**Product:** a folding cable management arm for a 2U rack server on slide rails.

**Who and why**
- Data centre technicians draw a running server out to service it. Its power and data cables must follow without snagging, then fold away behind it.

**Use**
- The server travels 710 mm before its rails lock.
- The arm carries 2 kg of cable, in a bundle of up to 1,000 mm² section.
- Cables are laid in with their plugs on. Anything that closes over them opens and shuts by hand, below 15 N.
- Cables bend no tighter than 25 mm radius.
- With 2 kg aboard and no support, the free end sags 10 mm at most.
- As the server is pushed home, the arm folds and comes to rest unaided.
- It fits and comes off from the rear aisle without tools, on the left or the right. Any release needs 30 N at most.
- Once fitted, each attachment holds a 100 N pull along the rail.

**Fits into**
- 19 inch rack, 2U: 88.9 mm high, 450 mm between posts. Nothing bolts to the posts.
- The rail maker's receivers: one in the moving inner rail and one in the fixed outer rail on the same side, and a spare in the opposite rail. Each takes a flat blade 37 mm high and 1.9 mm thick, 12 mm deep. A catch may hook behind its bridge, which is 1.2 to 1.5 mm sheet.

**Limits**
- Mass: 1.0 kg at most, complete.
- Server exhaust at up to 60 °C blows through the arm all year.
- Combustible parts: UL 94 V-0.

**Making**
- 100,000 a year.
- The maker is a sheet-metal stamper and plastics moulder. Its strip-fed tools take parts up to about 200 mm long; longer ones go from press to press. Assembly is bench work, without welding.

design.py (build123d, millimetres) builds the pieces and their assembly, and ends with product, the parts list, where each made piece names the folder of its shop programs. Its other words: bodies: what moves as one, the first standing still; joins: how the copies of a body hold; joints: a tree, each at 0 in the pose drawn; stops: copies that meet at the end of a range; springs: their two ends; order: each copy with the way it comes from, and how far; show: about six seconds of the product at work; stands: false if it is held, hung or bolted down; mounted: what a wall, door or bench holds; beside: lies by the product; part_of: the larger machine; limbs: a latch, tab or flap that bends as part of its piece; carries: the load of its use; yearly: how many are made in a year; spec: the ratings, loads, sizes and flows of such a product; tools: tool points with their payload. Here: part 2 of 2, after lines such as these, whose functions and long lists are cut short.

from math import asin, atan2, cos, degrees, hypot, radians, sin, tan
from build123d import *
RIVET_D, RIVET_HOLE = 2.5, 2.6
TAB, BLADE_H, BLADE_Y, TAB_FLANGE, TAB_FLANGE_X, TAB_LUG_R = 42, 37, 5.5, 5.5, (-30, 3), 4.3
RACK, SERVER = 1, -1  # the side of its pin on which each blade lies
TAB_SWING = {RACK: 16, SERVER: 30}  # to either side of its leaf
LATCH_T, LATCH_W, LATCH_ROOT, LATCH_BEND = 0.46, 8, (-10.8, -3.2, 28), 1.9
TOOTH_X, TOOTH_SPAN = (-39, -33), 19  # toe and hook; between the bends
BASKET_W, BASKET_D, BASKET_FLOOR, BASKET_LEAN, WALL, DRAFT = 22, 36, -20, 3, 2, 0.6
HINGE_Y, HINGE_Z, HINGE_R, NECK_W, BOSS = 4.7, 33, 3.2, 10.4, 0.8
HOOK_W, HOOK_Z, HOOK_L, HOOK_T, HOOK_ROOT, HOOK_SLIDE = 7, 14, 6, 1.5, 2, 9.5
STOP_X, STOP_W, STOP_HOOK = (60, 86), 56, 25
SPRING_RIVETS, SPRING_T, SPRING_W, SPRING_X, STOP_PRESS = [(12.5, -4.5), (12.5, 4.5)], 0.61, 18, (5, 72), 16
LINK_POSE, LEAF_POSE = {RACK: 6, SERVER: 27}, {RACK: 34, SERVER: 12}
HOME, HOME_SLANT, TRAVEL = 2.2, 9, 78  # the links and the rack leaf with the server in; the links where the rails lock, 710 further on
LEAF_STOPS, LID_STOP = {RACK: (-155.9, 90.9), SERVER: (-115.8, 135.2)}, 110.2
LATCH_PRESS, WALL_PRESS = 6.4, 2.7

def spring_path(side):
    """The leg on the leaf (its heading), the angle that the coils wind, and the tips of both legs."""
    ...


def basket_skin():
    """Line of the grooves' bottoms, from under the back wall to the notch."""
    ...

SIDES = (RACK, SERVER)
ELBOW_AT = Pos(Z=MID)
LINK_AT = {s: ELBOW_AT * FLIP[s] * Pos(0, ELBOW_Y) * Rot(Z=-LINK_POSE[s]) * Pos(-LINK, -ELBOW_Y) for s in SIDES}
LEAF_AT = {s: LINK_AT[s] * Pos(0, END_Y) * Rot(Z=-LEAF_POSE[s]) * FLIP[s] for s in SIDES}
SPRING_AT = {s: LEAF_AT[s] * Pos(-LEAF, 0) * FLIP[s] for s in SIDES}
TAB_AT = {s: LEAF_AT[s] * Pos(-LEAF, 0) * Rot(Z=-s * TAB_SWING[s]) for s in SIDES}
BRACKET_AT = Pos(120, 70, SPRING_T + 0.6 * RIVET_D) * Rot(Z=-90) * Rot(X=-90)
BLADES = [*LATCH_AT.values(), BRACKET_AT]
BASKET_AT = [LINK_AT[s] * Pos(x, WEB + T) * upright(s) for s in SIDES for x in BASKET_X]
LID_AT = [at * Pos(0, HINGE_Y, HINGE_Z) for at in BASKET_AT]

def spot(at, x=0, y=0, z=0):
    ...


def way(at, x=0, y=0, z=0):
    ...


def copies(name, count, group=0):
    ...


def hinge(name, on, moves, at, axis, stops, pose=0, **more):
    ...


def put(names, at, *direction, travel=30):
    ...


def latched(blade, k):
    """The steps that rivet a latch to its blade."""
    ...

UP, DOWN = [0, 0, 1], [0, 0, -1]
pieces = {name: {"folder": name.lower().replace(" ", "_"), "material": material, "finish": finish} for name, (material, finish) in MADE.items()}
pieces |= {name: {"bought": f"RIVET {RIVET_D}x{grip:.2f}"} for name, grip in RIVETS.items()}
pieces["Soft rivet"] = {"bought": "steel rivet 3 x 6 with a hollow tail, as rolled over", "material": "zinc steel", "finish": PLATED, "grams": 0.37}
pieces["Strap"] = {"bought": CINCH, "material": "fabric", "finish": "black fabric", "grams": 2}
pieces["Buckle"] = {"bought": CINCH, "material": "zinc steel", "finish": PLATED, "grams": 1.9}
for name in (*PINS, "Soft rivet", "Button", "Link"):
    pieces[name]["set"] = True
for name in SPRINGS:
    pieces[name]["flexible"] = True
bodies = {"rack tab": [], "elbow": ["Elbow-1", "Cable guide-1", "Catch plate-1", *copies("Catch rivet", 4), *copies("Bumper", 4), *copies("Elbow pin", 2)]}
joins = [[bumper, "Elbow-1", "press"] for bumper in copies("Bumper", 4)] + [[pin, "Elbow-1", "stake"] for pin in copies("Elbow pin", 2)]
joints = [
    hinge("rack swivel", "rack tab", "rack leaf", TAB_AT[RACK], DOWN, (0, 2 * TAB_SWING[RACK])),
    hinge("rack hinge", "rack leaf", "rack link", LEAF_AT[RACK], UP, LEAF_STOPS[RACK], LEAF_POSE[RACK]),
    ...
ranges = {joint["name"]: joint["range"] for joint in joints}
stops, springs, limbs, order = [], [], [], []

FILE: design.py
for k, (at, end) in enumerate(zip(BLADES, ("rack", "server", "bracket"))):
    latch, button = f"Latch spring-{k + 1}", f"Button-{k + 1}"
    joins.append([button, latch, "stake"])
    limbs.append({"name": f"{end} latch", "of": latch, "box": [[-TAB, -5, -TOOTH_SPAN], [LATCH_ROOT[0], 1, TOOTH_SPAN]], "at": spot(at, LATCH_ROOT[0], LATCH_T / 2), "axis": way(at, *DOWN), "range": [0, LATCH_PRESS], "with": [button]})
    order.append({"group": f"latch {k + 1}", "steps": [{"put": [latch]}, put([button], at, 0, -1)]})
root = SPRING_RIVETS[-1][0] + 2 * RIVET_D

limbs.append({"name": "stop", "of": "Stop spring-1", "box": [[root, -SPRING_W, -1], [STOP_X[1], SPRING_W, 1]], "at": spot(BRACKET_AT, root, SPRING_T / 2), "axis": way(BRACKET_AT, *UP), "range": [0, STOP_PRESS],
              "with": ["Stop-1", *copies("Soft rivet", 2, 1)]})
order += [
    {"put": ["Elbow-1"]}, put(["Catch plate-1"], ELBOW_AT, 1), put(copies("Catch rivet", 4), ELBOW_AT, 1),
    put(["Cable guide-1"], ELBOW_AT, 0, -1, travel=80), put(["Link-1"], LINK_AT[RACK], -1), put(["Link-2"], LINK_AT[SERVER], -1),
    put(copies("Elbow pin", 2), ELBOW_AT, *UP, travel=60), put(copies("Bumper", 2), ELBOW_AT, 0, 1), put(copies("Bumper", 2, 1), ELBOW_AT, 0, -1),
]
for k, (s, end) in enumerate(zip(SIDES, ("rack", "server"))):
    link, leaf, doubler, link_pin, tab_pin, latch, button = (f"{name}-{k + 1}" for name in ("Link", "Leaf", "Doubler", "Link pin", "Tab pin", "Latch spring", "Button"))
    tab, spring = f"{end.title()} tab-1", f"{end.title()} spring-1"
    bodies[f"{end} tab"] = [tab, tab_pin, latch, button, *copies("Latch rivet", 2, k)]
    bodies[f"{end} leaf"] = [leaf, doubler, spring, *copies("Leaf rivet", 3, k)]
    bodies[f"{end} link"] = [link, link_pin, *copies("Basket", 3, k), *copies("Strap", 2, k), *copies("Buckle", 2, k)]
    joins += [[link_pin, link, "stake"], [tab_pin, tab, "stake"]]
    stops += [{"joint": f"{end} {joint}", "at": at, "between": pair} for joint, pairs in (("swivel", [[tab, leaf]] * 2), ("hinge", [[leaf, link]] * 2), ("fold", [[link, "Elbow-1"]] * 2))
              for at, pair in zip(ranges[f"{end} {joint}"], pairs)]
    on_leaf, on_tab = spring_path(s)[2]
    springs.append({"copy": spring, "from": [f"{end} leaf", spot(SPRING_AT[s], *on_leaf)], "to": [f"{end} tab", spot(SPRING_AT[s], *on_tab)]})
    order += [
        {"group": f"{end} leaf", "steps": [{"put": [leaf]}, put([doubler], LEAF_AT[s], 0, -1), put(copies("Leaf rivet", 3, k), LEAF_AT[s], 0, -1)]},
        put([f"@{end} leaf"], LEAF_AT[s], -1), put([link_pin], ELBOW_AT, *UP, travel=60),
        {"group": f"{end} tab", "steps": latched(tab, k)},
        put([f"@{end} tab"], TAB_AT[s], -1), put([spring], SPRING_AT[s], 0, -1), put([tab_pin], ELBOW_AT, *UP, travel=60),
    ]
    for basket in copies("Basket", 3, k):
        joins.append([basket, link, "snap"])
        order.append({"put": [basket], "path": [way(LINK_AT[s], -HOOK_SLIDE), way(LINK_AT[s], 0, 30)]})
    joins += [[strap, link, "tie"] for strap in copies("Strap", 2, k)]  # threaded through two slots and closed by its hooks and loops
for n, at in enumerate(LID_AT, 1):
    basket, lid, lid_pin = f"Basket-{n}", f"Lid-{n}", f"Lid pin-{n}"
    bodies[f"lid {n}"] = [lid, lid_pin]
    joins.append([lid_pin, lid, "stake"])
    joints.append(hinge(f"lid {n}", "rack link" if n <= 3 else "server link", f"lid {n}", at, way(at, 1), (0, LID_STOP), after={f"wall {n}": WALL_PRESS}, holds_by=[lid, basket]))
    stops.append({"joint": f"lid {n}", "at": LID_STOP, "between": [lid, basket]})
    limbs.append({"name": f"wall {n}", "of": basket, "box": [[-BASKET_W, BASKET_D / 2, BASKET_FLOOR - 1], [BASKET_W, BASKET_D + 1, HINGE_Z + 1]],  # the front wall, and the floor that bends with it
                  "at": spot(BASKET_AT[n - 1], 0, *basket_skin()[1]), "axis": way(at, 1), "range": [0, WALL_PRESS]})
    order += [{"put": [lid], "path": [way(at, 0, 2), way(at, 0, 0, 30)]}, put([lid_pin], at, 1)]
order += [put(copies("Buckle", 4), ELBOW_AT, *UP), {"put": copies("Strap", 4), "in_place": "threaded"}]  # each buckle comes fixed to its strap
order += [
    {"group": "stop", "steps": [{"put": ["Stop spring-1"]}, put(["Stop-1"], BRACKET_AT, 0, -1), put(copies("Soft rivet", 2, 1), BRACKET_AT, 0, -1)]},
    {"group": "bracket", "steps": [*latched("Bracket-1", 2), put(["@stop"], BRACKET_AT, 0, 1), put(copies("Spring rivet", 2), BRACKET_AT, 0, -1), put(["Nose-1"], BRACKET_AT, 0, -1), put(copies("Soft rivet", 2), BRACKET_AT, 0, -1)]},
    put(["@bracket"], ELBOW_AT, *UP),
]


def service(opened, slant=HOME_SLANT):
    """Joint values with both tabs on their rails, each link opened so far, and the rack leaf at a slant to its rail."""
    lean = degrees(asin(sin(radians(slant)) - sin(radians(HOME_SLANT))))
    return {"rack swivel": TAB_SWING[RACK] + slant, "rack hinge": slant - 90 - opened - LEAF_POSE[RACK], "rack fold": opened - LINK_POSE[RACK],
            "server fold": opened - LINK_POSE[SERVER], "server hinge": 90 - opened - lean - LEAF_POSE[SERVER], "server swivel": TAB_SWING[SERVER] - lean}


product = {
    "name": "2U server cable management arm",
    "yearly": 100000,
    "pieces": pieces, "bodies": bodies, "joins": joins, "joints": joints, "stops": stops, "limbs": limbs, "springs": springs, "order": order,
    "show": [
        {"move": {f"wall {n}": WALL_PRESS for n in range(1, 7)}, "seconds": 0.2},
        {"move": {f"lid {n}": 100 for n in range(1, 7)}, "seconds": 0.8},
        {"move": {f"lid {n}": 0 for n in range(1, 7)}, "seconds": 0.7},
        {"move": {f"wall {n}": 0 for n in range(1, 7)}, "seconds": 0.2},
        {"move": service(HOME), "seconds": 1.2},
        {"move": service(TRAVEL, TAB_SWING[RACK]), "seconds": 1.5},
        {"move": service(HOME), "seconds": 1.3},
        {"move": {"server latch": LATCH_PRESS}, "seconds": 0.2},
        {"move": service(HOME - 1), "seconds": 0.3},  # the server blade comes back 12, out of its receiver
    ],
    "carries": [{"on": copies("Basket", 6), "newtons": 20}],
    "stands": False, "mounted": ["Rack tab-1", "Server tab-1"], "part_of": "server slide rail kit",
    "beside": ["Bracket-1"],
    "spec": {
        "swap": {"pull": way(TAB_AT[SERVER], 1), "grip": "Leaf-2", "release": "server latch", "tools": False},  # with it drawn out, the rack tab's button lies open; that tab follows in the same way
        "mates": [],
        "grams": 917,
        "loads": [{"on": "Leaf-1", "newtons": 100, "way": way(TAB_AT[RACK], 1), "at": spot(TAB_AT[RACK])}],  # the pull goes on through the latch's teeth into the rail
    },
}
